We sell garden and patio goods to households through home-improvement stores. We need a three-burner propane gas grill with a cart, for weekend cooking outdoors.

1. Volume is 100,000 a year. Works cost is at most US$110 complete, without the gas cylinder.
2. At least 0.19 m² of main cooking surface, 750 to 1,000 mm above the ground. It must stay hot when cold food is laid on it. Add a place to keep cooked food warm.
3. Total heat 6.5 to 9 kW from propane regulated to 2.74 kPa. Each burner has its own control and turns down to 60% of full heat or less.
4. It lights without mains power, and by match if that fails. The user can see from the front that each burner is alight.
5. Brushing against a control must not open the gas. Working it takes no more than 20 N of push.
6. It carries a 9 kg cylinder upright: 305 mm diameter, 457 mm high, 200 mm foot ring, Type 1 valve, 17 kg full. The user changes it from the front without tools. Grease must not fall on it.
7. A work surface on each side carries 4 kg anywhere, including its outer edge. The cooking surface carries 8 kg.
8. No wider than 1,400 mm in use and 900 mm in storage.
9. At most 45 kg without the cylinder. One person can roll it on a patio, and it stays where it is parked.
10. The lid lifts with one hand, at 30 N or less, and stays open by itself.
11. It accepts our rotisserie kit: a spit with 18 mm bushings running left to right, and a motor bracket on two M5 screws, 32 mm apart and level, about 40 mm below the spit.
12. Grease can be emptied without moving the cylinder. The grill lives outdoors and must be certifiable to ANSI Z21.58.

The designer's answer:

## What the brief fixes

The cylinder and the storage width shape the whole grill. The load cases are 4 kg at a work surface's outer edge, 8 kg on the cooking surface, 17 kg of cylinder, and a hand on the lid. The gas parts must seal, and they sit next to a fire.

## Where the width goes

| Choice | Taken | Rejected, and why |
|---|---|---|
| Cylinder | In a cabinet under the fire | Beside it: 554 mm body + 305 cylinder + 122 folded shelf = 981 mm, over 900 |
| Work surfaces | Folding shelves | Fixed: at 900 mm each is only 173 mm wide, too narrow for a dinner plate |
| Burners | Front to back | Crosswise: valves and knobs would sit under the shelves |
| Lid | Single skin | Double skin: about 3.7 kg more, and a 35 N lift |
| Cabinet | Coated mild steel, stainless doors | All stainless: dearer sheet, against a US$110 limit |
| Grates | Cast iron, 6.1 kg the pair | Welded wire, about 2 kg: holds a third of the heat |

The cabinet is 610 mm high on a base whose top is 138 mm above the ground. A 457 mm cylinder leaves at least 116 mm below the grease tray, and the grate tops come to 882 mm. The cylinder's foot ring sits in a 206 mm hole in the base, and a 150 mm wing screw clamps it from the front, below the doors. From the left a 100 mm screw would reach, but the user would have to go round the cart to change the cylinder.

## Three even fires

Each jet is 0.9 mm. At 2.74 kPa propane leaves at about 55 m/s, so 0.636 mm² × 0.85 × 55 m/s × 88 MJ/m³ = 2.6 kW a burner.

The burners are 16 mm stainless tubes, 164 mm apart, each with two rows of 44 ports of 1.8 mm. The rows are 258 mm long under 414 mm grates. Longer rows heat more of the grate but shorten the mixing length. From air hole to first port it is 61 mm, or 4.1 bores.

Each tail is pinned to a stud, and the front lies loose in a slot of the firebox wall. At 600 °C the tube grows about 3 mm (17.5×10⁻⁶ × 580 × 330), forward over its jet. Channels carry flame from burner to burner. Sheet tents above shed drips and spread heat.

## Gas that opens only on purpose

Each valve is a greased brass cone in a brass body. At off, a cross pin in the stem lies in a 2.5 mm notch, so the knob must go in further than that, on a 3 mm stroke, before it turns. The spring gives 1.7 N/mm × 7 mm = 12 N. High is at 90° and low at 180°. The low port is 0.7 mm in series with the jet, which passes 1/√(1 + (0.9/0.7)⁴) = 52% of full flow.

The supply pipe has a 1.2 mm wall, which would hold about one turn of thread. Each valve therefore clamps over a hole in the pipe, on a rubber saddle. A stainless shield, 9 mm in front of the firebox wall, stands between fire and valves.

## Shelves that hook on

Each shelf hangs on two arms, and each arm on two shoulder screws 38 mm apart. With 4 kg at the outer edge over one arm, the hook pulls with 39.2 N × 317/38 = 327 N. Shelf weight adds about 30 N. The 11 mm bridge above the hook sees about 100 MPa, so the arms are 2 mm S355. A 7 mm lift frees the hook, and the shelf swings down 90°.

The spark module and its cell hang on a bracket under the outer end of the right shelf, 300 mm from the firebox. In the control panel the cell would come to about 100 °C, too hot for an ordinary alkaline cell, and in the cabinet the module would sit where leaked gas gathers. Its two leads are sleeved and pass through a slot in the panel's end. From slot to module the shelf never asks for more than about 300 mm as it folds, and the leads are cut to 350 mm there.

## A lid that balances itself

The lid weighs about 4.7 kg, with its centre 0.24 m in front of the pins. At the handle that is 4.7 × 9.81 × 0.24/0.51 = 22 N. Open at 90°, the centre lies about 0.1 m behind the pins, and the lid rests on two stops without springs. Both firebox sides and lid ends are notched 22 mm wide for the spit.

## Grease goes round the cylinder

Deflectors lead run-off from the side walls into a full-width tray. It drains through one 25 mm hole into a pan. Both slide out at the back, above the cabinet's brace, so the cylinder stays put.

The tray alone would be a poor barrier between fire and cylinder. A bright sheet therefore spans the cabinet 49 mm below the tray, riveted to both side panels. The cylinder passes 44 mm under its front edge as it is lifted over the 15 mm door catch.

## Materials and processes

At 100,000 a year, dies pay for nearly all the sheet parts.

| Pieces | Material | Process | What it asks of the shape |
|---|---|---|---|
| Base, panels, shelves | DC01, 0.8–1.2 mm | Stamp, fold, powder-coat | One thickness, holes clear of bends |
| Arms, shelf brackets | S355, 2 mm | Stamp, powder-coat | Rounded corners |
| Firebox, tents, deflectors | DC01, 0.8–1.0 mm | Stamp or press, enamel | Room for 0.1 mm of enamel a face |
| Doors, lid, control panel | 430 stainless, 0.6–0.8 mm | Stamp or press | Sloping embossed walls |
| Tray, pan, cylinder shield | Galvanised steel | Press or fold | Draft, round corners |
| Burners, handles | 304 tube | Cut, bend or flatten, pierce | Holes away from bends |
| Grates | Cast iron | Sand-cast, enamel | 3° draft |
| Valve bodies | CW617N brass | Forge, machine, lap | Draft, 0.03 mm lapping stock |
| Plugs, stems | C360 brass | Turn, mill | Plug cone lapped last |
| Jets | C260 brass | Cold-head, drill | Rolled thread |
| Lid pins | 23MnB4 | Cold-head, drill | No undercut |
| Knobs, bezels | PA6-GF30 | Injection-mould | Even walls, draft |
| Gaskets, bumpers | FKM, silicone | Mould | Set squeeze |

**Bought:** casters (two braked), regulator with hose, 1.5 V spark module, electrode, thermometer, magnetic catch, clips, nuts and screws.

## Order of assembly

1. Fit the base with casters, door pins and catch, then the side panels with the cylinder shield riveted between them, the clamp screw, doors and door rail.
2. Join the firebox walls. Fit brackets, hinge plates and the valve shield.
3. Build the valves onto the pipe, and the pipe and knobs into the control panel. Fit the panel, then burners, electrode and leads, and leak-test.
4. Lower the firebox between the cabinet's guide tabs and screw it down together with the tray's runners. Fit hose and back brace.
5. Lay in tents, grates and warming rack. Pin on the lid, hang the shelves, plug the leads into the spark module under the right one, and slide in tray and pan.

## Check against the brief

Two changes asked for below, more shielding for the control panel and lid bumpers that stand the heat, are still missing from the model that follows, and they hold up the release.

| Need | Verdict |
|---|---|
| 1 Volume, cost | Processes suit the volume. Not costed; coated steel and thin gauges serve the aim, but parts and labour must be added up against US$110 before release |
| 2 Cooking surface | Met: 0.216 m² (at least 0.19) at 882 mm (750 to 1,000), with a warming rack. Heat holding to be tested |
| 3 Heat | 7.8 kW and 52% turn-down by calculation; to be tested |
| 4 Lighting | Battery spark across 4 mm, and a 16 mm match hole; to be tested. With the lid open and the grates bare, a standing user sees the flames through the grates and the slots in the tents. From an eye 1.55 m up and 0.5 m in front, the line through a tent slot at 0.84 m runs back 35 × 0.5/0.71 = 25 mm as it falls the last 35 mm to the flames, which keeps it over the ports. With the lid shut, the user must stoop to the front slots. Both views are to be tried in sunlight, and the heat the front slots let through to the valves measured |
| 5 Controls | Met by calculation: locked at off, 12 N push (at most 20) |
| 6 Cylinder | Met: 305 × 457 mm fits, goes in through the front doors and is clamped from the front, without tools. A heat shield lies between tray and cylinder; the cylinder's temperature must be measured |
| 7 Loads | Shelf arms about 100 MPa, against a yield of 355. Grates under 6 MPa if one grate's bars share the 8 kg; a single bar taking it all sees 78 N × 372 mm/4 / 100 mm³ = 73 MPa, about half the strength of plain grey iron. Whole shelf to be load-tested. Stress and sag of the 1.2 mm base under the 17 kg cylinder have still to be worked out |
| 8 Width | Met: 1,236 mm over the tool pegs (at most 1,400), 799 mm folded (at most 900) |
| 9 Mass, rolling | About 40 kg of the 45 allowed, estimated; to be weighed. Four casters, two braked; rolling and parking to be tried on a patio |
| 10 Lid | 22 N and past balance by calculation. Throwing it open is to be tested |
| 11 Rotisserie | Met: 22 mm notches for the 18 mm bushings, M5 holes 32 mm apart and 39 mm below the spit (about 40 asked) |
| 12 Grease, outdoors, standard | Rear emptying met. Certification missed as long as the knob bezels come to about 120 °C; the rest of it, and weathering, to be tested |

Known weak spots:

- **Mixing length.** 4.1 bores is short, the price of long port rows. The front flames may show yellow tips. This stays open until a burner is tested; if they do, the first ports must move back.
- **Grate ends.** The front and rear of the grates run cooler than the middle. How hot they stay under cold food must be measured, and the port rows or tents changed if it is too little.
- **Heat near the fire.** Rough estimates put the lid bumpers near 250 °C and the knob bezels near 120 °C. Both must be measured on a prototype before release, and so must the spark module's cell under its shelf. Fingers can touch the bezels, so the panel needs more shielding from the fire; how much has to be worked out. Ordinary silicone lasts to little over 200 °C, so the bumpers need a heat-stabilised grade or a cooler seat.
- **Knob clip.** Its 0.04 mm press fit is finer than mouldings hold, so its barbs must keep it in; a pull test on moulded knobs has to prove them.

design.py (build123d, millimetres) builds the pieces and their assembly, and ends with product, the parts list, where each made piece names the folder of its shop programs. Its other words: bodies: what moves as one, the first standing still; joins: how the copies of a body hold; joints: a tree, each at 0 in the pose drawn; stops: copies that meet at the end of a range; rolls: how it runs on the floor; springs: their two ends; cables: drawn only; order: each copy with the way it comes from, and how far; show: about six seconds of the product at work; along: threaded on before the wire is fixed; carries: the load of its use; yearly: how many are made in a year; spec: the ratings, loads, sizes and flows of such a product. Part 1 of 3:

FILE: design.py
"""Three-burner propane grill on a two-door cart."""
from functools import cache
from itertools import pairwise
from math import copysign, cos, pi, radians, sin, tan

from build123d import *


THIN, SHEET, WALL, DECK, HEAVY = 0.6, 0.8, 1.0, 1.2, 2.0  # sheet gauges
CLEAR, PILOT, SMALL_PILOT = 5.5, 3.2, 2.6  # holes for M5, and for 4.2 and 3.5 tapping screws
SUNK, RELIEF = 2.4, 0.2  # depth of an embossed panel, gap under a trimmed edge
WELD_NUTS, NUT_HOLE = {5: (10, 4), 6: (11, 5), 10: (17, 8)}, {5: 7, 6: 8, 10: 12.5}  # DIN 929: across flats and height, hole in the sheet
WASHER_T, WELD_SINK = 1.5, 0.04  # fender washers; how far a round sinks in as it is welded

# Base and casters; heights on the cart count from the base's top
BASE_X, BASE_Y, BASE_H, BASE_Z = 302, 243, 40, 138
CASTER_X, CASTER_Y, WHEEL_D, WHEEL_W, TRAIL = 268, 212, 76, 28, 15
AXLE_Z = WHEEL_D / 2 - BASE_Z + BASE_H
DRAIN_SLOTS = [(x, y) for x in (-181, 181) for y in (-173, 173)]
TANK_X, FOOT_D, TANK_PLAY = -113, 200, 3  # the foot ring of a 20 lb cylinder, 305 x 457, stands in the base
ACME = 33.3  # Type 1 coupling, 1-5/16 Acme
WING_Z, WING_L, WING_TURNS = -20, 150, 1
SILL_HOLES = [(x, -213) for x in (-49, 49)]
CATCH_SCREWS = [(x, -181) for x in (-30, 30)]

# Cabinet
CART_X, CART_H, CART_FRONT, REAR = 277, 610, -196, 243
FEET_X, FEET_Y = 264, (-150, 24, 198)
POST_X, RAIL_Z, RAIL_SCREW_Z, RAIL_EAR, SEAT_W = 265, 584, 599, 244, 28
TAB_Y, TAB_W, TAB_H = -190, 8, 35  # the firebox is lowered between these tabs
BRACE_Z, BRACE_H, BRACE_PITCH = 310, 340, 300
VENT, VENT_Y, VENT_PITCH, VENT_ROWS = (90, 15), 10, 148, (30, 70, 540, 580)
SCREEN_Z, SCREEN_L, SCREEN_HEMS = 524, 340, (20, 8)  # the cylinder's heat shield, under the grease pan
SCREEN_RIVETS = [(VENT_Y + s * 120, SCREEN_Z - 11) for s in (-1, 1)]
SIGHT_D, SIGHT_AT, SPARE_D, SPARE_PITCH, SPARE_Z = 84, (-80, 360), 8, 158, 490
CHAIN_X, CHAIN_Z, CHAIN_L = -263, 590, 380  # on the left panel's rear post
HOLDER_D, HOLDER_L, HOLDER_EYE, HOLDER_R, HOLDER_PITCH, HOLDER_TURNS = 1.6, 190, 5, 2.4, 1.8, 4

# Doors, measured from the lower pivot
DOOR_Y, DOOR_Z, DOOR_H, DOOR_GAP, DOOR_FACE, DOOR_BACK, DOOR_OPEN = -213, 5.5, 574.5, 3, -10, 12, 205
GRIP_X, GRIP_Z = 50 - POST_X, 346.5
DOOR_GRIP = dict(d=19, wall=1, span=224, reach=47, r=38)
PIN_D, PIN_L, PIN_AF, PIN_HEX, PIN_DROP, PIN_SCREW_X = 5, 10, 8, 3, 32, -28
SPRUNG_PIN = [(0, -PIN_DROP - 6), (PIN_D / 2, -PIN_DROP - 6), (PIN_D / 2, -2), (4.5, -2), (4.5, 0), (PIN_D / 2, 0), (PIN_D / 2, 10), (PIN_D / 2 - 0.6, 11), (0, 11)]
PIN_SPRING = dict(wire=0.7, outer=7.4, active_coils=12, free_length=36, fitted_length=PIN_DROP - WALL - THIN - 2)
BASE_NUTS = [(s * x, y) for s in (-1, 1) for x, y in [(POST_X, DOOR_Y), *((FEET_X, y) for y in FEET_Y)]]
ROSETTE_T, ROSETTE_H = 0.5, 3.5

# Firebox; heights count from its underside
FIRE_X, FIRE_FRONT, MID_Y, RIM, LEDGE, STEP = 274, -195, 26, 137, 124, 10
FRONT_Y, BACK_Y, RISER_Y, LEDGE_Y, WALL_H = -138, 202, -177, 186, 108  # inner faces of the walls, which slope out to the grate ledges
HEARTH_Y, HEARTH_L = (FRONT_Y + BACK_Y) / 2, BACK_Y - FRONT_Y
DRIP_W, DRIP_Z, DRIP_LIP = 52, 32, 3
BACK_H, BACK_X = 257, FIRE_X - STEP - WALL
CORNER_Y, CORNER_Z, SEAT_X = 188, (42, 92), 262  # screws at the corners, from the middle
SPIT_Y, SPIT_W, SPIT_AT, HUMP, MOTOR_HOLES = 52, 22, 17, 210, [(36, 163), (68, 163)]
MATCH_D, MATCH_AT = 16, (10, 64)
PEEP, PEEPS = (24, 10), [(x, 61) for x in (-118, -44, 118)]  # one for each burner, in line with its flames and a slot of the panel
PITCH = 164
BURNERS_X = (-PITCH, 0, PITCH)
BURNER_D, BURNER_WALL, BURNER_Y, BURNER_L, TAIL, TAIL_HOLE = 16, 0.6, -166, 366, 14, 7
BURNER_TILT, BURNER_LIFT = 14, 7  # a burner comes out tail first, tilted about its jet, and rises in the front wall's slot
PORT_D, PORTS_Y, PORT_TURN, AIR_D, AIR_Y = 1.8, range(70, 329, 6), 45, 10, 9  # from the burner's mouth; gas and air mix over 4 bores, and the rows are centred under the grates
CARRY_Y, SPARK_Y, TAIL_Y = PORTS_Y[-5], PORTS_Y[3], BURNER_L - TAIL_HOLE
STUD_D, STUD_L, STUD_FOOT, STUD_SEAT, STUD_HOLE, STUD_HOLE_Z, STUD_PLAY = 5, 5, 8, 1.5, 1.5, 2, 0.4
SPARK_GAP, SPARK_OFF = 4, 24
REST_L, REST_REACH, REST_Z, TENT_W, TENT_RIDGE, TENT_SLOPE = 42, 16, 96, 110, 11, 35
TENT_SLOT, TENT_SLOT_Y, TENT_SLOT_AT = (40, 12), 70, 11  # they show the flames from above, and drip clear of ports and electrode
GRATE_W, GRATE_PLAY, GRATE_H, GRATE_SLOTS, GRATE_BAR = 261, 5, 10, 13, 6.5
GRATE_L, GRATE_Y = REAR - WALL - RISER_Y - GRATE_PLAY, (REAR - WALL + RISER_Y) / 2
RACK_X, RACK_Y, RACK_D, RACK_WIRE, RACK_REACH, RACK_R, RACK_PITCH, RACK_WIRES = 220, 233, 5, 3.5, 140, 7.5, 19, 7
RACK_SET = (RACK_D + RACK_WIRE) / 2 - WELD_SINK
RACK_Z = BACK_H + RACK_WIRE / 2 + RACK_SET
RACK_L, RACK_GUARD, RACK_LEG, RACK_TAB_Z = 2 * RACK_X + 20, 20, 122, 150
RACK_PLACES = [(-12, -RACK_SET), *((-12 - k * RACK_PITCH, RACK_SET) for k in range(RACK_WIRES)), (-RACK_REACH - RACK_SET, RACK_GUARD - 3)]  # bearer, deck, guard rail
TRAY_X, TRAY_Y, TRAY_DROP, TRAY_DEPTH, RUNNER_L, DRAIN_X, DRAIN_D = 248, 192, 6, 30, 396, 130, 25
PAN_W, PAN_L, PAN_H, PAN_RIM, PAN_T, PAN_HANG, PAN_GUIDE, PAN_RIVETS = 90, 130, 30, 8, 0.5, 8, 55, (66, 40)

# Control panel
PANEL_Y, NOSE_Y, KNEE_Z, NOSE_Z, LEAN = -213, -260, 112, -22, 30
NOSE_TOP = KNEE_Z - (PANEL_Y - NOSE_Y) / tan(radians(LEAN))
PANEL_SCREWS = [(x, -203) for x in (-222, -74, 74, 222)]
END_SCREWS = [(-187, 48), (-187, 103)]
LOUVRE, LOUVRE_PITCH, LOUVRE_Z = (48, 3.5), 62.5, (119, 128)
END_SLOTS = [(0, 44), (18, 44), (36, 39), (54, 28), (72, 18)]  # height and length
IGNITER_X, IGNITER_Z, NECK_D, BUTTON_PUSH = 291, 57, 18, 2  # on the right shelf, measured as the shelf is
CELL_D, CELL_L, CELL_AT, CONTACT_D, CONTACT_L = 10.3, 44.3, -38, 5.5, 5  # AAA
SHIELD_X, SHIELD_GAP, SHIELD_SCREW_Z = 250, 9, 12
BEZEL_D, BEZEL_H, BEZEL_WALL, KNOB_D, KNOB_H, GRIP_W, KNOB_WALL = 76, 8, 2, 56, 47, 26, 2.5

# Gas valve; depths count from the panel's face
KNOB_PUSH, KNOB_TURN, STEM_D, STEM_PLAY, STEM_TOP, STEM_END, FLAT_Y, FLAT_END = 3, 180, 8, 0.06, 34, 26, 2, 24
HUB_D, HUB_END, KNOB_FIT, CLIP_T, CLIP_BOW = 12.6, FLAT_END + 2, 0.04, 0.3, 0.15  # the knob's hub and its spring clip
CROSS_D, CROSS_FIT, CROSS_L, CROSS_AT, LOCK = 2.5, 0.02, 16, 20, 2.5
PLUG_TOP, CONE_AT, CONE_D, PLUG_END, END_D, POCKET = 19.5, 30, 13, 54, 9, 36
BODY_FACE, INLET_AT, OUTLET_AT, BARREL_D, BODY_W, OUTLET_L, GAS_D = 25, 44, 60, 19, 12, 22, 4
PORTS = {90: 3.5, 140: 1.0, 180: 0.7}  # turn of the knob and port size: high, medium, low
JET_D, JET_AF, JET_HEAD, JET_THREAD, JET_BORE = 0.9, 8, 6, 8, (3, 11)
JET_TAP, CAP_TAP, CLAMP_TAP = (5, OUTLET_L, 6, 10), (2.5, 9, 3, 6.5), (3.3, 11.5, 4, 9.5)  # drill, depth, thread, depth
SLOT_W, SLOT_AT = 3, CROSS_AT + KNOB_PUSH + CROSS_D / 2
BODY_SEAT = [(CONE_D / 2 + 0.3, 0), (CONE_D / 2 + 0.3, 2 - CONE_AT), (CONE_D / 2, -CONE_AT), (END_D / 2 - (CONE_D - END_D) / (PLUG_END - CONE_AT) / 2, -PLUG_END - 1)]
PIPE_D, PIPE_WALL, PIPE_UP, PIPE_R, PIPE_LEFT, PIPE_RIGHT, PIPE_DROP, PIPE_HOLE = 16, 1.2, 34, 32, -222, 190, 72, 6.5  # the pipe runs above the lines of sight to the flames
BUNG = [(0, -6), (PIPE_D / 2 - PIPE_WALL - 0.05, -6), (PIPE_D / 2 - PIPE_WALL - 0.05, 0), (PIPE_D / 2, 0), (PIPE_D / 2, 2), (0, 2)]
STAY_X, STAY_Y, STAY_SCREW_X = PIPE_LEFT + PIPE_D / 2 - WELD_SINK, -159, 15
LAP = 0.03  # stock on the sealing cones
CRADLE_D, GASKET_T, GASKET_LIP, CLAMP_PITCH, CLAMP_T = 20, 2.6, 3, 28, 3
CAP_EAR, CAP_POST, CAP_T, CAP_NOSE = 16, 19, 3, 9
HORN = PIPE_UP + PIPE_D / 2
FLARE_D, FLARE_PITCH, FLARE_AF, FLARE_BORE, SOCKET, FLARE_HEX, FLARE_L = 15.875, 25.4 / 18, 19, 7, 10, 16, 32  # SAE 3/8 flare, 5/8-18 UNF; its 45 degree cone seals metal on metal
VALVE_SPRING = dict(wire=0.7, outer=7, active_coils=5, free_length=14, fitted_length=POCKET - STEM_END)

# Lid, measured from its pivot
PIVOT_Y, PIVOT_Z, LID_X, LID_OPEN = 207, 194, 277, 90
LID_FRONT, LID_REAR, LID_TOP, LID_BROW, LID_LOW, LID_HEEL, LID_SKIRT, LID_SLOPE = -413, 36, 207, 90, -50, -32, 88, 30
LID_RIDGE = LID_FRONT + (LID_TOP - LID_BROW) / tan(radians(LID_SLOPE))
LID_RADII, LID_RIM, LID_TAB = (25, 50, 30), 10, 8
LID_NOTCHES = [(LID_REAR - 6, LID_TOP - 6), (LID_RIDGE, LID_TOP - 2), (LID_FRONT + 3, LID_BROW - 2)]
CROWN_X, CROWN_H, CROWN_STEP, CROWN_FRONT, CROWN_REAR = 192, 5, 2, -355, -31
GAUGE_Y, GAUGE_D, GAUGE_BACK, GAUGE_NECK = -270, 48, 38, 10
LID_GRIP, LID_GRIP_Z = dict(d=25, wall=1.2, span=298, reach=97, r=62), 7
GRIP_VENT, GRIP_VENTS = 4, (12, 19)  # two vents near the right end, round and not slit
BUMPER_X, BUMPER_Y, BUMPER_D, BUMPER_HOLE = 252, -402, 18, 6
SHOULDER_D, SHOULDER_HEAD, PIVOT_D, PIVOT_HEAD, SHOULDER_PLAY = 8, 13, 11, 15, 0.3
PLATE_T, PLATE_W, PAD_L = 6, 16, 36
CLIP_ROOM = 1.8  # from the hinge plate to the pin's cross hole: it takes the lid clip, the enamel on both sheets and a thick plate
SHANK_D, SHANK_L, SHANK_HOLE, SHANK_HOLE_Z, STOP_THREAD, HINGE_THREAD = 8, 14, 2.4, -2 * WALL - PLATE_T - CLIP_ROOM, 16, 10
STOP_AT = (233, PIVOT_Z - LID_REAR + SHEET - PIVOT_D / 2)
PLATE_HOLES = {(0, 0): SHANK_D + 0.2, (STOP_AT[0] - PIVOT_Y, STOP_AT[1] - PIVOT_Z): 6.2}
PIVOT_L = LID_X - FIRE_X + STEP + 0.8

# Shelves, measured from the lower shoulder screw
HINGE_X, HINGE_Z, HOOK_Z, HOOK_RAMP, LIFT, FOLD = 290.5, 35, 38, 35, 7, 90
SHELF_IN, SHELF_OUT, SHELF_Y, SHELF_LOW, SHELF_TOP = 4.5, 316.5, 217, 74, 102
ARM_Y, ARM_PLAY, ARM_TIP, ARM_SCREWS, ARM_SCREW_Y = 203, 0.6, 266, (95, 225), 210
BRACKET_Y, HINGE_L = ARM_Y - HEAVY - ARM_PLAY, HEAVY + 2 * ARM_PLAY
PEG_PITCH, PEG_HOLES, PEG_Z, PEGS_Y, PEG_D, PEG_L, PEG_NECK, PEG_HEAD = 38, 11, 87, (-76, 38), 16, 22, 19, 25

SIDE, FRONT, PLAN = Plane.YZ, Plane.XZ, Plane.XY
UP, DOWN, LEFT, RIGHT, FORE, AFT = (0, 0, 1), (0, 0, -1), (-1, 0, 0), (1, 0, 0), (0, -1, 0), (0, 1, 0)
SLOPE = Plane((0, (PANEL_Y + NOSE_Y) / 2, (KNEE_Z + NOSE_TOP) / 2), RIGHT, (0, -cos(radians(LEAN)), sin(radians(LEAN))))
OUTLET = Plane((0, 0, -OUTLET_AT), RIGHT, (0, sin(radians(LEAN)), -cos(radians(LEAN))))
BURNER_Z = SLOPE.from_local_coords(OUTLET.origin).Z
RIDGE = Vector(0, LID_RIDGE, LID_TOP + CROWN_H)
CROWN_TOE = Vector(0, CROWN_FRONT, LID_BROW + (CROWN_FRONT - LID_FRONT) * tan(radians(LID_SLOPE)) + CROWN_STEP)
GAUGE = Plane(CROWN_TOE + (RIDGE - CROWN_TOE) * ((GAUGE_Y - CROWN_FRONT) / (LID_RIDGE - CROWN_FRONT)), RIGHT, Vector(RIGHT).cross(RIDGE - CROWN_TOE))
SPARK_X, SPARK_Z = SPARK_OFF * sin(radians(PORT_TURN)), BURNER_Z + SPARK_OFF * cos(radians(PORT_TURN))


# Features that many pieces share

def at(plane, value):
    return plane.offset(value * copysign(1, sum(plane.z_dir)))


def aim(point, way):
    return Location(Plane(point, z_dir=way))


def polygon(points, radius=0):
    """A closed outline whose corners have one radius, or each its own."""
    points, arcs, ends = [Vector(p) for p in points], [], []
    for before, p, after, r in zip(points[-1:] + points, points, points[1:] + points[:1], radius if isinstance(radius, list) else [radius] * len(points)):
        a, b = (before - p).normalized(), (after - p).normalized()
        half = radians(a.get_angle(b)) / 2
        ends += [p + a * (r / tan(half)), p + b * (r / tan(half))]
        if r:
            arcs.append(Edge.make_three_point_arc(ends[-2], p + (a + b).normalized() * (r / sin(half) - r), ends[-1]))
    make_face(arcs + [Edge.make_line(a, b) for a, b in zip(ends[1::2], ends[2::2] + ends[:1])])


def prism(plane, points, amount, radius=0, **how):
    with BuildSketch(plane, mode=Mode.PRIVATE) as sketch:
        polygon(points, radius)
    return extrude(sketch.sketch, amount, dir=plane.z_dir, **how)


def turned(points, radius=0, plane=FRONT, mode=Mode.ADD):
    """Revolves an outline of (r, z) about the plane's upright."""
    with BuildSketch(plane, mode=Mode.PRIVATE) as sketch:
        polygon(points, radius)
    revolve(sketch.sketch, Axis(plane.origin, plane.y_dir), mode=mode)


def rod(plane, d, length, points=((0, 0),), **how):
    with BuildSketch(plane, mode=Mode.PRIVATE) as sketch, Locations(*points):
        Circle(d / 2)
    extrude(sketch.sketch, length, **how)


def block(plane, size, length, points=((0, 0),), radius=0, **how):
    with BuildSketch(plane, mode=Mode.PRIVATE) as sketch, Locations(*points):
        RectangleRounded(*size, radius) if radius else Rectangle(*size)
    extrude(sketch.sketch, length, **how)


def hexagon(plane, across, length):
    with BuildSketch(plane, mode=Mode.PRIVATE) as sketch:
        RegularPolygon(across / 2, 6, major_radius=False)
    extrude(sketch.sketch, length)


def holes(plane, d, points=((0, 0),), depth=4):
    rod(plane.offset(-depth), d, 2 * depth, points, mode=Mode.SUBTRACT)


def slots(plane, size, points, depth=4, rotation=0):
    with BuildSketch(plane.offset(-depth), mode=Mode.PRIVATE) as sketch, Locations(*points):
        SlotOverall(*size, rotation=rotation)
    extrude(sketch.sketch, 2 * depth, mode=Mode.SUBTRACT)


def drilled(plane, d, depth, tap=0, tap_depth=0):
    """A blind hole with its drill point, going in against the plane's normal."""
    mouth = [(tap / 2, 1), (tap / 2, -tap_depth), (d / 2, -tap_depth)] if tap else [(d / 2, 1)]
    turned([(0, 1), *mouth, (d / 2, -depth), (0, -depth - 0.3 * d)], plane=Plane(plane.origin, plane.x_dir, -plane.y_dir), mode=Mode.SUBTRACT)


def fold(plane, points, t, start, end, r=None):
    """Folded sheet from start to end across the plane. One face runs through the points, and the metal lies to their left."""
    points, r = [Vector(p) for p in points], r or t
    lefts = [Vector(UP).cross(b - a).normalized() for a, b in pairwise(points)]
    other = [p + (a + b) * (t / (1 + a.dot(b))) for p, a, b in zip(points, lefts[:1] + lefts, lefts + lefts[-1:])]
    inward = [a.cross(b).Z > 0 for a, b in pairwise(lefts)]
    radii = [0, *(r + t * k for k in inward), 0, 0, *(r + t * (not k) for k in inward[::-1]), 0]
    prism(at(plane, start), points + other[::-1], copysign(end - start, sum(plane.z_dir)), radii)


def emboss(part, points, radius, level, height, slope=45, blend=2):
    """Raises or sinks a panel with sloping, blended walls on a level face."""
    pad = prism(at(PLAN, level), points, height, radius, mode=Mode.PRIVATE).solid()
    pad = pad.draft(pad.faces() - pad.faces().filter_by(PLAN), at(PLAN, level), copysign(slope, height))
    add(pad, mode=Mode.ADD if height > 0 else Mode.SUBTRACT)
    fillet(part.edges(Select.LAST).filter_by(PLAN), blend)


def shell(form, t):
    """The sheet that a press lays over a form."""
    return offset(form, -t, openings=form.faces().sort_by(Axis.Z)[0])


def mirrored(piece, plane=SIDE):
    return mirror(piece, plane)


# Cart

def make_base():
    with BuildPart() as part:
        for plane, a, b in ((FRONT, BASE_X, BASE_Y), (SIDE, BASE_Y, BASE_X)):
            fold(plane, [(a, -BASE_H), (a, 0), (-a, 0), (-a, -BASE_H)], DECK, 2 * DECK - b, b - 2 * DECK)
        holes(PLAN, FOOT_D + 2 * TANK_PLAY, [(TANK_X, -TANK_PLAY)])
        slots(PLAN, (40, 6), DRAIN_SLOTS, rotation=90)
        holes(PLAN, PILOT, CATCH_SCREWS)
        holes(PLAN, 8, SILL_HOLES)
        holes(at(FRONT, -BASE_Y), NUT_HOLE[6], [(TANK_X, WING_Z)])
        holes(PLAN, NUT_HOLE[5], BASE_NUTS)
    return part.part


def make_caster_beam():
    half = BASE_X - DECK - CASTER_X
    with BuildPart() as part:
        fold(FRONT, [(-half, BASE_H - DECK), (-half, 0), (half, 0), (half, BASE_H - 3 * DECK)], HEAVY, 3 - BASE_Y, BASE_Y - 3)
        holes(PLAN, NUT_HOLE[10], [(0, -CASTER_Y), (0, CASTER_Y)])
        holes(PLAN, 12, [(0, k * CASTER_Y / 3) for k in range(-2, 3)])  # drains
    return part.part

@cache
def make_right_panel():
    post = CART_X - POST_X + 10
    with BuildPart() as part:
        fold(FRONT, [(-25, 0), (0, 0), (0, CART_H - 4 * SHEET)], SHEET, CART_FRONT + 2 * SHEET, REAR - 2 * SHEET)
        fold(FRONT, [(0, CART_H - 10), (0, CART_H), (-SEAT_W, CART_H)], SHEET, TAB_Y + TAB_W / 2 + 3, REAR - 2 * SHEET)
        block(SIDE, (TAB_W, 2 * TAB_H), -SHEET, [(TAB_Y, CART_H)], 3)
        fold(PLAN, [(-post, CART_FRONT), (0, CART_FRONT), (0, REAR), (-post, REAR)], SHEET, 2 * SHEET, CART_H - 2 * SHEET)
        slots(SIDE, VENT, [(VENT_Y + k * VENT_PITCH, z) for k in (-1, 0, 1) for z in VENT_ROWS])
        holes(SIDE, 4.2, SCREEN_RIVETS)
        holes(PLAN, CLEAR, [(FEET_X - CART_X, y) for y in FEET_Y])
        holes(at(PLAN, CART_H), CLEAR, [(SEAT_X - CART_X, MID_Y + s * CORNER_Y) for s in (-1, 1)])
        holes(at(FRONT, CART_FRONT), NUT_HOLE[5], [(POST_X - CART_X, RAIL_SCREW_Z)])
        holes(at(FRONT, REAR), NUT_HOLE[5], [(POST_X - CART_X, BRACE_Z + s * BRACE_PITCH / 2) for s in (-1, 1)])
    return part.part


def make_left_panel():
    with BuildPart() as part:
        add(mirrored(make_right_panel()))
        holes(SIDE, SIGHT_D, [SIGHT_AT])
        holes(SIDE, SPARE_D, [(VENT_Y + s * SPARE_PITCH / 2, SPARE_Z) for s in (-1, 1)])
        holes(at(FRONT, REAR), 4, [(CHAIN_X + CART_X, CHAIN_Z)])
    return part.part

def make_match_holder():  # an eye for the chain, and a coil that takes the match
    r, end = HOLDER_R, -HOLDER_L - HOLDER_R
    with BuildPart() as part:
        with BuildLine(FRONT):
            CenterArc((HOLDER_EYE, 0), HOLDER_EYE, 180, -300)
            Line((0, 0), (0, -HOLDER_L))
            JernArc((0, -HOLDER_L), (0, -1), r, 90)
        with BuildSketch():
            Circle(HOLDER_D / 2)
        sweep()
        with BuildSketch(Plane((r, 0, end), z_dir=RIGHT)):
            Circle(HOLDER_D / 2)
        sweep(path=Helix(HOLDER_PITCH, HOLDER_TURNS * HOLDER_PITCH, r, (r, -r, end), DOWN).rotate(Axis((r, -r, 0), UP), -90), is_frenet=True)
    return part.part


def make_back_brace():
    z = BRACE_H / 2
    with BuildPart() as part:
        fold(SIDE, [(-15, -z), (SHEET, -z), (SHEET, z), (-15, z)], SHEET, 25 - CART_X, CART_X - 25)
        block(FRONT, (2 * CART_X - 4, BRACE_H - 10), -SHEET, radius=4)
        holes(FRONT, CLEAR, [(x, s * BRACE_PITCH / 2) for x in (-POST_X, POST_X) for s in (-1, 1)])
    return part.part


def make_cylinder_shield():  # bright sheet between the grease tray and the cylinder
    x, y = CART_X - SHEET, SCREEN_L / 2
    with BuildPart() as part:
        for plane, a, b, hem in ((FRONT, x, y, SCREEN_HEMS[0]), (SIDE, y, x, SCREEN_HEMS[1])):
            fold(plane, [(a, -hem), (a, 0), (-a, 0), (-a, -hem)], THIN, 2 * THIN - b, b - 2 * THIN)
        holes(SIDE, 4.2, [(along - VENT_Y, up - SCREEN_Z) for along, up in SCREEN_RIVETS], CART_X)
    return part.part


def make_door_rail():  # its lip stops the doors, and the gas inlet passes over it between its ears
    front, lip, x = DOOR_Y - CART_FRONT - 9, DOOR_Y + DOOR_BACK + 0.5 + DECK - CART_FRONT, POST_X + 7
    with BuildPart() as part:
        block(PLAN, (2 * x, 18), DECK, [(0, front + 9)])
        fold(SIDE, [(lip, -20), (lip, DECK), (front, DECK)], DECK, 3 - RAIL_EAR, RAIL_EAR - 3)
        for ends in ((-x, -RAIL_EAR), (RAIL_EAR, x)):
            fold(SIDE, [(front, 0), (0, 0), (0, CART_H - RAIL_Z)], DECK, *ends)
        holes(PLAN, PIN_D + 0.3, [(s * POST_X, DOOR_Y - CART_FRONT) for s in (-1, 1)])
        holes(FRONT, CLEAR, [(s * POST_X, RAIL_SCREW_Z - RAIL_Z) for s in (-1, 1)])
    return part.part


@cache
def make_right_door():
    free, hinged = DOOR_GAP / 2 - POST_X, -DOOR_FACE
    with BuildPart() as part:
        fold(PLAN, [(free, DOOR_BACK), (free, DOOR_FACE), (hinged, DOOR_FACE), (hinged, DOOR_BACK)], THIN, 2 * THIN, DOOR_H - 2 * THIN)
        fold(SIDE, [(DOOR_BACK, DOOR_H), (DOOR_FACE, DOOR_H), (DOOR_FACE, 0), (DOOR_BACK, 0), (DOOR_BACK, 12)], THIN, free + 2 * THIN, hinged - 2 * THIN)
        holes(PLAN, PIN_D + 0.3, depth=DOOR_H)
        holes(at(PLAN, DOOR_H), 3.8, [(PIN_SCREW_X, 0)])
        holes(at(FRONT, DOOR_FACE), CLEAR, [(GRIP_X, GRIP_Z + s * DOOR_GRIP["span"] / 2) for s in (-1, 1)])
    return part.part


def make_left_door():
    return mirrored(make_right_door())


def make_pin_bracket():
    with BuildPart() as part:
        fold(FRONT, [(PIN_SCREW_X - 9, -THIN - WALL), (-14, -THIN - WALL), (-14, -PIN_DROP), (7, -PIN_DROP)], WALL, -7, 7)
        holes(PLAN, SMALL_PILOT, [(PIN_SCREW_X, 0)])
        holes(at(PLAN, -PIN_DROP), PIN_D + 0.3)
    return part.part


def make_sprung_pin():
    with BuildPart() as part:
        turned(SPRUNG_PIN)
    return part.part


def make_door_pin():  # M5 below the collar
    r = PIN_D / 2
    with BuildPart() as part:
        turned([(0, -PIN_L), (r, -PIN_L), (r, PIN_HEX + PIN_L), (0, PIN_HEX + PIN_L)], [0, 0, 1, 0])
        hexagon(PLAN, PIN_AF, PIN_HEX)
    return part.part


def make_spring(wire, outer, fitted_length, **_):
    with BuildPart() as part:
        rod(PLAN, outer, fitted_length)
        rod(PLAN, outer - 2 * wire, fitted_length, mode=Mode.SUBTRACT)
    return part.part


def make_handle(d, wall, span, reach, r):
    with BuildPart() as part:
        with BuildLine(FRONT):
            FilletPolyline((-span / 2, 0), (-span / 2, reach), (span / 2, reach), (span / 2, 0), radius=r)
        with BuildSketch(), Locations((-span / 2, 0)):
            Circle(d / 2)
            Circle(d / 2 - wall, mode=Mode.SUBTRACT)
        sweep()
    return part.part


def make_door_handle():
    return make_handle(**DOOR_GRIP)


def make_lid_handle():
    with BuildPart() as part:
        add(make_handle(**LID_GRIP))
        rod(at(SIDE, LID_GRIP["span"] / 2), GRIP_VENT, -LID_GRIP["d"], [(0, z) for z in GRIP_VENTS], mode=Mode.SUBTRACT)
    return part.part


def rosette_form(d, seat):
    """A beaded ring round a flat seat."""
    with BuildPart() as part:
        turned([(0, -5), (d / 2, -5), (d / 2, ROSETTE_H), (seat / 2 + ROSETTE_H, ROSETTE_H), (seat / 2 + 0.5, ROSETTE_T), (0, ROSETTE_T)], [0, 0, 2, 2, 1, 0])
    return part.part


def make_rosette(d, seat, hole):
    with BuildPart() as part:
        add(shell(rosette_form(d, seat), ROSETTE_T))
        turned([(d / 2 - 1, -6), (d, -6), (d, RELIEF), (d / 2 - 1, RELIEF)], mode=Mode.SUBTRACT)
        holes(PLAN, hole)
    return part.part


DOOR_ROSETTE, LID_ROSETTE, GAUGE_BEZEL = (35, DOOR_GRIP["d"] + 1), (44, LID_GRIP["d"] + 1), (62, GAUGE_BACK + 1)


def make_door_rosette():
    return make_rosette(*DOOR_ROSETTE, CLEAR)


def make_lid_rosette():
    return make_rosette(*LID_ROSETTE, CLEAR)


def make_gauge_bezel():
    return make_rosette(*GAUGE_BEZEL, GAUGE_NECK + 0.5)


# Firebox

@cache
def firebox_side_form():
    hump = [(-230, -30), (280, -30), (280, RIM + 4), (163, RIM + 4), (91, HUMP + 4), (21, HUMP + 4), (-161, RIM + 2), (-230, RIM + 2)]
    gable = [(-128, 140), (146, 140), (76, 207), (SPIT_Y + 18, 181), (SPIT_Y - 18, 181), (30, 204)]
    with BuildPart() as part:
        block(at(PLAN, -STEP), (560, 340), -10, [(MID_Y, 110)])
        emboss(part, hump, 12, -STEP, STEP, 25, 3)
        emboss(part, gable, [5, 5, 5, 14, 14, 5], 0, -SUNK)
        emboss(part, [(MID_Y + s * 150, z) for s, z in ((-1, 48), (1, 48), (1, 108), (-1, 108))], 8, 0, -SUNK)
    return part.part


SIDE_OUTLINE = [(FIRE_FRONT, RELIEF), (REAR, RELIEF), (REAR, PIVOT_Z + 18), (95, HUMP + 7), (20, HUMP + 7), (-162, RIM + 5), (-172, RIM - 7), (FIRE_FRONT, RIM - 7)]
SIDE_HOLES = [(CLEAR, 0, [(MID_Y + s * CORNER_Y, z) for s in (-1, 1) for z in CORNER_Z]), (PILOT, 0, END_SCREWS),  # size, level, places
              (CLEAR, -SUNK, MOTOR_HOLES), (MATCH_D, -SUNK, [MATCH_AT]), *((d, -STEP, [(PIVOT_Y + y, PIVOT_Z + z)]) for (y, z), d in PLATE_HOLES.items())]


@cache
def make_right_side():
    with BuildPart() as part:
        add(shell(firebox_side_form(), WALL))
        prism(PLAN, SIDE_OUTLINE, STEP + 2, 3, both=True, mode=Mode.INTERSECT)
        slots(PLAN, (60, SPIT_W), [(SPIT_Y, HUMP + 13)], STEP + 2, 90)
        for d, level, points in SIDE_HOLES:
            holes(at(PLAN, level), d, points)
    return part.part


def make_left_side():
    return mirrored(make_right_side())


def make_grease_deflector():  # it roofs the cart's flange and leads the side's run-off into the tray
    with BuildPart() as part:
        fold(FRONT, [(-DRIP_W, DRIP_LIP), (0, DRIP_Z), (0, DRIP_Z + 12)], SHEET, 0.5 - HEARTH_L / 2, HEARTH_L / 2 - 0.5)
    return part.part


def firebox_wall(depth, top, half):
    """What front and back share: foot and end flanges outside the fire, and the grate ledge with the given folds above it."""
    x, y, edge = FIRE_X - WALL, depth - CORNER_Y, depth - LEDGE_Y
    fold(SIDE, [(y - 8, 0), (0, 0), (0, WALL_H), (edge, LEDGE), (top[0][0] + 3, LEDGE)], WALL, 3 - x, x - 3)
    fold(PLAN, [(x, y - 16), (x, 0), (-x, 0), (-x, y - 16)], WALL, 5, WALL_H - 5)
    fold(SIDE, [(edge - 4, LEDGE), *top], WALL, -half, half)
    holes(PLAN, NUT_HOLE[5], [(-SEAT_X, y), (SEAT_X, y)])
    holes(SIDE, NUT_HOLE[5], [(y, z) for z in CORNER_Z], FIRE_X)


def make_firebox_front():
    riser = RISER_Y - FRONT_Y
    with BuildPart() as part:
        firebox_wall(MID_Y - FRONT_Y, [(riser, LEDGE), (riser, RIM - SHEET), (PANEL_Y + 3 - FRONT_Y, RIM - SHEET)], FIRE_X - WALL - 3)
        holes(at(PLAN, RIM), SMALL_PILOT, [(x, y - FRONT_Y) for x, y in PANEL_SCREWS])
        holes(PLAN, CLEAR, [(STAY_X + STAY_SCREW_X, STAY_Y - FRONT_Y)])
        slots(FRONT, (BURNER_D + 0.4 + BURNER_LIFT, BURNER_D + 0.4), [(x, BURNER_Z + 0.2 + BURNER_LIFT / 2) for x in BURNERS_X], rotation=90)  # each burner lies on its slot's bare edge, which earths it
        slots(FRONT, PEEP, PEEPS)
        holes(FRONT, 8, [(SPARK_X, SPARK_Z)])
        holes(FRONT, PILOT, [(SPARK_X + 14, SPARK_Z), *((x, SHIELD_SCREW_Z) for x in BURNERS_X)])
    return part.part


def make_firebox_back():
    back, flange = BACK_Y - REAR + WALL, BACK_Y - PIVOT_Y + 12
    with BuildPart() as part:
        firebox_wall(BACK_Y - MID_Y, [(back, LEDGE), (back, BACK_H - WALL), (back + 27, BACK_H - WALL)], BACK_X - 3)
        fold(PLAN, [(-BACK_X, flange), (-BACK_X, back - WALL), (BACK_X, back - WALL), (BACK_X, flange)], WALL, STOP_AT[1] - 12, PIVOT_Z + 14)
        for (y, z), d in PLATE_HOLES.items():
            holes(SIDE, d + 0.4, [(BACK_Y - PIVOT_Y - y, PIVOT_Z + z)], FIRE_X)
        for x in (-RACK_X, RACK_X):  # a lanced tab for each leg of the rack
            block(at(FRONT, back), (20, 20), 2, [(x, RACK_TAB_Z + 7)], both=True, mode=Mode.SUBTRACT)
            fold(SIDE, [(back + 16, RACK_TAB_Z), (back - WALL, RACK_TAB_Z), (back - WALL, RACK_TAB_Z - 5)], WALL, x - 8, x + 8)
            rod(at(PLAN, BACK_H + 1), RACK_D + 0.6, -RACK_LEG, [(x, BACK_Y - RACK_Y)], mode=Mode.SUBTRACT)
    return part.part


def make_tent_rest():  # a gable with a flange under each wing of the tent
    wing = Plane((TENT_RIDGE, 0, 0), AFT, (cos(radians(TENT_SLOPE)), 0, -sin(radians(TENT_SLOPE))))
    corners = [wing.from_local_coords((0, *p)) for p in ((-3, 2), (-3, REST_L), (-7, REST_L))]
    with BuildPart() as part:
        fold(wing, [(REST_REACH, 0), (0, 0), (0, -6)], WALL, 5, REST_L)
        mirror(about=SIDE)
        prism(FRONT, [(s * p.X, p.Z) for s in (1, -1) for p in corners[::s]], -WALL)
    return part.part


def make_burner_brace():
    with BuildPart() as part:
        fold(SIDE, [(BACK_Y - BURNER_Y - TAIL_Y + 8, 0), (0, 0), (0, -20)], DECK, -11, 11)
    return part.part


def make_burner_stud():
    with BuildPart() as part:
        rod(PLAN, STUD_FOOT, -STUD_SEAT)
        rod(PLAN, STUD_D, STUD_L)
        holes(FRONT, STUD_HOLE, [(0, STUD_HOLE_Z)])
    return part.part


def make_hinge_plate():  # it carries the lid's pivot and ties it to its stop
    with BuildPart() as part:
        with BuildSketch():
            SlotArc(Edge.make_line(*PLATE_HOLES), PLATE_W)
        extrude(amount=PLATE_T)
        for point, d in PLATE_HOLES.items():
            holes(PLAN, d, [point], PLATE_T)
    return part.part


def pinched(plane, d, wall, length):
    """A tube's end pressed shut: round in the plane, flat from 1.2 d further on."""
    wide, flat = pi * (d - wall) / 2 + wall, plane.offset(1.2 * d)
    for inset, mode in ((0, Mode.ADD), (wall - 0.02, Mode.SUBTRACT)):
        with BuildSketch(plane, mode=Mode.PRIVATE) as mouth:
            Circle(d / 2 - inset)
        with BuildSketch(flat, mode=Mode.PRIVATE) as lips:
            SlotOverall(wide - 2 * inset, 2 * (wall - inset))
        loft([mouth.sketch, lips.sketch], ruled=True, mode=mode)
    with BuildSketch(flat, mode=Mode.PRIVATE) as lips:
        SlotOverall(wide, 2 * wall)
    extrude(lips.sketch, length)


def make_burner():
    barrel = BURNER_L - TAIL - 1.2 * BURNER_D
    with BuildPart() as part:
        rod(FRONT, BURNER_D, -barrel)
        rod(FRONT, BURNER_D - 2 * BURNER_WALL, -barrel, mode=Mode.SUBTRACT)
        pinched(Plane((0, barrel, 0), RIGHT, AFT), BURNER_D, BURNER_WALL, TAIL)
        holes(SIDE, AIR_D, [(AIR_Y, 0)], BURNER_D)
        holes(PLAN, STUD_D + STUD_PLAY, [(0, TAIL_Y)])
        for turn in (-PORT_TURN, PORT_TURN):
            rod(PLAN.rotated((0, turn, 0)), PORT_D, BURNER_D, [(0, y) for y in PORTS_Y], mode=Mode.SUBTRACT)
    return part.part


def make_carryover():  # the slot lets it grow in the heat
    half, d = PITCH / 2 - BURNER_D / 2 - 1, STUD_D + STUD_PLAY
    with BuildPart() as part:
        fold(SIDE, [(9, -7), (9, THIN), (-9, THIN), (-9, -7)], THIN, -half, half)
        block(PLAN, (PITCH + 16, 13), THIN, radius=3)
        holes(PLAN, d, [(-PITCH / 2, 0)])
        slots(PLAN, (d + 4, d), [(PITCH / 2, 0)])
    return part.part


def make_heat_tent():
    eave = (TENT_RIDGE - TENT_W / 2) * tan(radians(TENT_SLOPE))
    with BuildPart() as part:
        fold(FRONT, [(-TENT_W / 2, eave), (-TENT_RIDGE, 0), (TENT_RIDGE, 0), (TENT_W / 2, eave)], SHEET, 3 - HEARTH_L / 2, HEARTH_L / 2 - 3, 2)
        for half in HALVES:
            wing = Plane(half * Pos(TENT_RIDGE, 0, 0) * Rot(0, TENT_SLOPE, 0))
            slots(wing, TENT_SLOT, [(TENT_SLOT_AT, -TENT_SLOT_Y), (TENT_SLOT_AT, TENT_SLOT_Y)], rotation=90)
    return part.part


def make_grate():
    pitch, long = (GRATE_W - GRATE_BAR - 2) / GRATE_SLOTS, GRATE_L / 2 - 16
    with BuildPart() as part:
        with BuildSketch():
            RectangleRounded(GRATE_W, GRATE_L, 8)
        extrude(amount=GRATE_H, taper=3)
        with BuildSketch(at(PLAN, GRATE_H)), GridLocations(pitch, long + 8, GRATE_SLOTS, 2):
            SlotOverall(long, pitch - GRATE_BAR + 1, rotation=90)
        extrude(amount=-GRATE_H, taper=3, mode=Mode.SUBTRACT)
    return part.part


def make_rack_arm():
    with BuildPart() as part:
        with BuildLine(SIDE):
            FilletPolyline((0, -RACK_LEG), (0, 0), (-RACK_REACH, 0), (-RACK_REACH, RACK_GUARD), radius=RACK_R)
        with BuildSketch(at(PLAN, -RACK_LEG)):
            Circle(RACK_D / 2)
        sweep()
    return part.part


def make_rack_wire():
    with BuildPart() as part:
        rod(SIDE, RACK_WIRE, RACK_L / 2, both=True)
    return part.part


def make_tray_runner():
    x = TRAY_X + 2 - SEAT_X
    with BuildPart() as part:
        fold(FRONT, [(10, 0), (x - SHEET, 0), (x - SHEET, -TRAY_DROP), (x - 11, -TRAY_DROP), (x - 11, -TRAY_DROP - 6)], SHEET, -RUNNER_L / 2, RUNNER_L / 2)
        holes(PLAN, CLEAR, [(0, -CORNER_Y), (0, CORNER_Y)])
    return part.part


def tray_form(inset=0):  # bottom up
    levels = ((0, 0, 2 * TRAY_X - 26, 2 * TRAY_Y - 20, 33), (8, 0, 2 * TRAY_X - 42, 2 * TRAY_Y - 36, 25), (TRAY_DEPTH, DRAIN_X, 160, 120, 25))
    with BuildPart() as part:
        block(at(PLAN, -inset), (2 * TRAY_X + 60, 2 * TRAY_Y + 100), inset - 10)
        for z, x, length, width, r in levels:
            with BuildSketch(at(PLAN, z - inset)), Locations((x, 0)):
                RectangleRounded(length - inset, width - inset, r - inset / 2)
        loft(ruled=True)
    return part.part


def eared(x, y, guide):
    """A rim with an ear on each side, which meets the end of its guide."""
    return [(s * a, b) for s in (1, -1) for a, b in [(x + 5, -max(y, guide + 18)), (x + 5, -guide), (x, -guide), (x, y)][::s]]


EAR_RADII = [5, 1, 0.5, 8, 8, 0.5, 1, 5]
TRAY_HOLES = [(DRAIN_D, TRAY_DEPTH, [(DRAIN_X, 0)]), (4.2, TRAY_DEPTH, [(DRAIN_X + a * PAN_RIVETS[0], b * PAN_RIVETS[1]) for a in (-1, 1) for b in (-1, 1)])]


def make_grease_tray():
    with BuildPart() as part:
        add(tray_form())
        add(tray_form(THIN), mode=Mode.SUBTRACT)
        prism(at(PLAN, -2), eared(TRAY_X, TRAY_Y, MID_Y + RUNNER_L / 2 - HEARTH_Y), TRAY_DEPTH + 4, EAR_RADII, mode=Mode.INTERSECT)
        for d, level, points in TRAY_HOLES:
            holes(at(PLAN, level), d, points)
    return part.part

def make_pan_bracket():
    x = PAN_W / 2 + PAN_RIM + 2 - PAN_RIVETS[0]
    with BuildPart() as part:
        fold(FRONT, [(9, 0), (x - SHEET, 0), (x - SHEET, -PAN_HANG), (x - 8, -PAN_HANG)], SHEET, -PAN_GUIDE, PAN_GUIDE)
        holes(PLAN, 4.2, [(0, -PAN_RIVETS[1]), (0, PAN_RIVETS[1])])
    return part.part


@cache
def pan_form():  # bottom up
    with BuildPart() as part:
        block(PLAN, (PAN_W + 60, PAN_L + 60), -10)
        emboss(part, [(a * PAN_W / 2, b * PAN_L / 2) for a, b in ((-1, -1), (1, -1), (1, 1), (-1, 1))], 22, 0, PAN_H, 12, 3)
    return part.part


def make_grease_pan():
    with BuildPart() as part:
        add(shell(pan_form(), PAN_T))
        prism(at(PLAN, -2), eared(PAN_W / 2 + PAN_RIM, PAN_L / 2 + PAN_RIM, PAN_GUIDE), PAN_H + 4, EAR_RADII, mode=Mode.INTERSECT)
    return part.part


# Controls and gas train

def make_control_panel():
    x, run = FIRE_X + WALL + SHEET, (PANEL_Y - NOSE_Y) / sin(radians(LEAN)) / 2
    nose = Plane((0, NOSE_Y, (NOSE_TOP + NOSE_Z) / 2), RIGHT, FORE)
    with BuildPart() as part:
        fold(SIDE, [(-186, RIM), (PANEL_Y, RIM), (PANEL_Y, KNEE_Z), (NOSE_Y, NOSE_TOP), (NOSE_Y, NOSE_Z), (-228, NOSE_Z)], SHEET, 2.5 - x, x - 2.5)
        for face, half in ((SLOPE, run - 5), (nose, (NOSE_TOP - NOSE_Z) / 2 - 4)):
            fold(Plane(face.origin, RIGHT, -face.y_dir), [(x, -10), (x, 0), (-x, 0), (-x, -10)], SHEET, -half, half)
        slots(at(FRONT, PANEL_Y), LOUVRE, [((k - 3.5) * LOUVRE_PITCH, LOUVRE_Z[1]) for k in range(8)] + [((k - 3) * LOUVRE_PITCH, LOUVRE_Z[0]) for k in range(7)], 2)
        slots(at(FRONT, PANEL_Y), (29, LOUVRE[1]), [(-240.5, LOUVRE_Z[0]), (240.5, LOUVRE_Z[0])], 2)
        slots(SLOPE, (28, 14), [(-PITCH / 2, 0), (PITCH / 2, 0)])
        holes(SLOPE, 12, [(x, 0) for x in BURNERS_X])
        holes(SLOPE, 4.5, [(x + s * CAP_POST, 0) for x in BURNERS_X for s in (-1, 1)])
        holes(at(PLAN, RIM), 3.8, PANEL_SCREWS)
    return part.part

def make_panel_end():
    y, nose = PANEL_Y + 2, NOSE_Y + 2
    with BuildPart() as part:
        prism(PLAN, [(nose, NOSE_Z + 2), (CART_FRONT - 3, NOSE_Z + 2), (CART_FRONT - 3, 2), (-180, 2), (-180, RIM - 2), (y, RIM - 2), (y, KNEE_Z - 0.5), (nose, NOSE_TOP - 0.5)], WALL, 2)
        for z, length in END_SLOTS:
            slots(PLAN, (length, 5), [(-204 - length / 2, z)])
        holes(PLAN, 4.5, END_SCREWS)
    return part.part


def make_igniter_bracket():  # it hangs the spark module under the shelf, away from the fire
    with BuildPart() as part:
        fold(SIDE, [(16, 0), (0, 0), (0, -6)], SHEET, -22, 22)
        block(FRONT, (44, 34), -SHEET, [(0, -19)], 4)
        holes(FRONT, NECK_D + 0.5, [(0, IGNITER_Z - SHELF_LOW)])
    return part.part


def make_valve_shield():  # bright sheet between the firebox and the gas train, with air rising behind it
    with BuildPart() as part:
        fold(SIDE, [(0, 4), (0, 22), (-SHIELD_GAP, 22), (-SHIELD_GAP, WALL_H - 5), (-33, LEDGE - 8)], THIN, -SHIELD_X, SHIELD_X)
        slots(at(PLAN, 22), (40, 3), [(k * PITCH / 3, -(SHIELD_GAP + THIN) / 2) for k in range(-4, 5)], 2)
        for d, points in ((BURNER_D + 8, [(x, BURNER_Z) for x in BURNERS_X]), (12, [(SPARK_X, SPARK_Z)])):
            holes(at(FRONT, -SHIELD_GAP), d, points)
        slots(at(FRONT, -SHIELD_GAP), PEEP, PEEPS)
        holes(FRONT, 4.5, [(x, SHIELD_SCREW_Z) for x in BURNERS_X])
    return part.part


@cache
def valve_forging():
    face, back, r, cradle = 1.4 - BODY_FACE, -INLET_AT - CLAMP_PITCH / 2 - 5, BARREL_D / 2, CRADLE_D / 2 - 1.6
    web = [(-CAP_EAR - 5, face), (-CAP_EAR - 5, -BODY_FACE - 14), (0, -BODY_FACE - 14), (0, back), (HORN + 1, back),
           *((y, s * cradle - INLET_AT) for y, s in ((HORN + 1, -1), (PIPE_UP - cradle, -1), (PIPE_UP - cradle, 1), (HORN + 1, 1))), (HORN + 1, face)]
    with BuildPart() as part:
        prism(SIDE, web, BODY_W / 2, [2] * 6 + [8, 8, 2, 2], both=True, taper=5)
        turned([(0, face + 1), (r, face), (r, -OUTLET_AT - 7), (0, -OUTLET_AT - 7)], [0, 1, r - 1, 0])
        turned([(0, 0), (5.5, 0), (5.5, OUTLET_L - 0.5), (0, OUTLET_L)], [0, 0, 0.8, 0], Plane(OUTLET.origin, RIGHT, -OUTLET.y_dir))
    return part.part


def make_valve_body():
    with BuildPart() as part:
        add(valve_forging())
        split(bisect_by=at(PLAN, -BODY_FACE), keep=Keep.BOTTOM)
        split(bisect_by=at(FRONT, HORN))
        slots(SIDE, (2 * CRADLE_D, CRADLE_D), [(PIPE_UP + CRADLE_D / 2, -INLET_AT)], BARREL_D)
        turned([(0, 0), *BODY_SEAT, (4, -PLUG_END - 1), (4, -OUTLET_AT), (0, -OUTLET_AT - 2.4)], mode=Mode.SUBTRACT)
        rod(at(FRONT, PIPE_UP), GAS_D, PIPE_UP, [(0, -INLET_AT)], mode=Mode.SUBTRACT)
        drilled(OUTLET.offset(OUTLET_L), *JET_TAP)
        with Locations(OUTLET.offset(OUTLET_L - 1)):
            Cone(3, 5, 2, align=(Align.CENTER, Align.CENTER, Align.MIN), mode=Mode.SUBTRACT)
        for s in (-1, 1):
            drilled(Plane((0, s * CAP_EAR, -BODY_FACE)), *CAP_TAP)
            drilled(Plane((0, HORN, s * CLAMP_PITCH / 2 - INLET_AT), z_dir=AFT), *CLAMP_TAP)
    return part.part


def make_valve_plug():
    with BuildPart() as part:
        turned([(0, -PLUG_TOP), (CONE_D / 2, -PLUG_TOP), (CONE_D / 2, -CONE_AT), (END_D / 2, -PLUG_END), (0, -PLUG_END)])
        rod(PLAN, STEM_D, -POCKET, mode=Mode.SUBTRACT)
        block(PLAN, (SLOT_W, 2 * CONE_D), -SLOT_AT, mode=Mode.SUBTRACT)
        drilled(Plane((0, 0, -PLUG_END), z_dir=DOWN), GAS_D, PLUG_END - INLET_AT + 2.5)
        for turn, d in PORTS.items():
            rod(FRONT.rotated((0, 0, -turn)), d, -CONE_D, [(0, -INLET_AT)], mode=Mode.SUBTRACT)
    return part.part


def make_valve_stem():
    with BuildPart() as part:
        rod(at(PLAN, STEM_TOP), STEM_D - STEM_PLAY, -STEM_TOP - STEM_END)
        chamfer(part.edges().filter_by(GeomType.CIRCLE).sort_by(Axis.Z)[-1], 0.5)
        block(at(PLAN, FLAT_END), (10, 10), STEM_TOP, [(0, FLAT_Y + 5)], mode=Mode.SUBTRACT)
        holes(FRONT, CROSS_D - CROSS_FIT, [(0, -CROSS_AT)], STEM_D)
    return part.part


def make_valve_cap(bore=STEM_D):
    floor, track, side, reach = CROSS_AT - CROSS_D / 2, CROSS_AT - CROSS_D / 2 + LOCK, CROSS_D / 2 + 0.15, 10.8
    face, top = at(PLAN, -BODY_FACE), at(PLAN, CAP_T - BODY_FACE)
    posts = [(-CAP_POST, 0), (CAP_POST, 0)]
    with BuildPart() as part:
        prism(face, [(s * x, s * y) for s in (1, -1) for x, y in ((CAP_POST + 6, -5), (CAP_POST + 6, 5), (0, CAP_EAR + 7))], CAP_T, [3, 3, 6] * 2, taper=1)
        turned([(0, -BODY_FACE), (12.8, -BODY_FACE), (12.5, 2 - floor), (6.3, 2 - floor), (6, -CAP_NOSE), (0, -CAP_NOSE)], [0, 0, 1, 1, 0.5, 0])
        for x, _ in posts:
            rod(top, 10, BODY_FACE - CAP_T - SHEET, [(x, 0)], taper=2.1)
            rod(at(PLAN, -SHEET), 3.7, -11.5, [(x, 0)], taper=1, mode=Mode.SUBTRACT)
            rod(face, 4, 11, [(x, 0)], taper=1.5, mode=Mode.SUBTRACT)
        with BuildSketch(face):  # the pin's track, with a stop at each end
            Circle(reach)
            split(bisect_by=SIDE.offset(side), keep=Keep.BOTTOM)
        extrude(amount=BODY_FACE - track, taper=2, mode=Mode.SUBTRACT)
        block(face, (2 * side + 0.01, reach - 0.3), BODY_FACE - floor, [(0, reach / 2 - 0.15)], taper=1, mode=Mode.SUBTRACT)  # the notch that locks at off
        rod(face, CONE_D + 1.2, BODY_FACE - floor, taper=2, mode=Mode.SUBTRACT)
        rod(at(PLAN, -floor), bore, floor, taper=0 if bore == STEM_D else 1, mode=Mode.SUBTRACT)
        holes(face, 3.4, [(0, -CAP_EAR), (0, CAP_EAR)])
    return part.part


def make_jet():  # M6, with a cone seat
    with BuildPart() as part:
        hexagon(PLAN, JET_AF, JET_HEAD)
        turned([(0, 0), (4, 0), (3, -1), (3, -JET_THREAD), (0, -JET_THREAD)])
        drilled(Plane((0, 0, -JET_THREAD), z_dir=DOWN), *JET_BORE)
        holes(PLAN, JET_D, depth=JET_HEAD)
    return part.part


def make_gasket():
    with BuildPart() as part:
        rod(SIDE, CRADLE_D, BODY_W / 2, both=True)
        rod(SIDE, CRADLE_D - 2 * GASKET_T, BODY_W / 2, both=True, mode=Mode.SUBTRACT)
        split(bisect_by=at(PLAN, -GASKET_LIP), keep=Keep.BOTTOM)
        rod(at(PLAN, 1 - CRADLE_D / 2), PIPE_HOLE - 0.1, 2.5)
        holes(PLAN, GAS_D, depth=CRADLE_D)
    return part.part


def make_valve_clamp():
    with BuildPart() as part:
        block(PLAN, (16, CLAMP_PITCH + 14), CLAMP_T, radius=3)
        holes(PLAN, 4.5, [(0, -CLAMP_PITCH / 2), (0, CLAMP_PITCH / 2)])
    return part.part


def make_manifold():
    with BuildPart() as part:
        with BuildLine(FRONT):
            FilletPolyline((PIPE_LEFT, -PIPE_DROP), (PIPE_LEFT, 0), (PIPE_RIGHT, 0), radius=PIPE_R)
        with BuildSketch(at(PLAN, -PIPE_DROP)), Locations((PIPE_LEFT, 0)):
            Circle(PIPE_D / 2)
            Circle(PIPE_D / 2 - PIPE_WALL, mode=Mode.SUBTRACT)
        sweep()
        rod(PLAN.rotated((-LEAN, 0, 0)), PIPE_HOLE, -PIPE_D, [(x, 0) for x in BURNERS_X], mode=Mode.SUBTRACT)
    return part.part


def make_manifold_plug():
    with BuildPart() as part:
        turned(BUNG)
    return part.part


def make_manifold_stay():  # it takes the pull of the hose off the valve gaskets
    with BuildPart() as part:
        fold(FRONT, [(0, 8), (0, 0), (STAY_SCREW_X + 10, 0)], HEAVY, -9, 9)
        prism(SIDE, [(9, 6), (9, 12), (-15, 37), (-35, 37), (-35, 21), (-15, 21), (-9, 12), (-9, 6)], HEAVY, [0, 3, 3, 3, 3, 3, 3, 0])
        holes(PLAN, NUT_HOLE[5], [(STAY_SCREW_X, 0)])
    return part.part
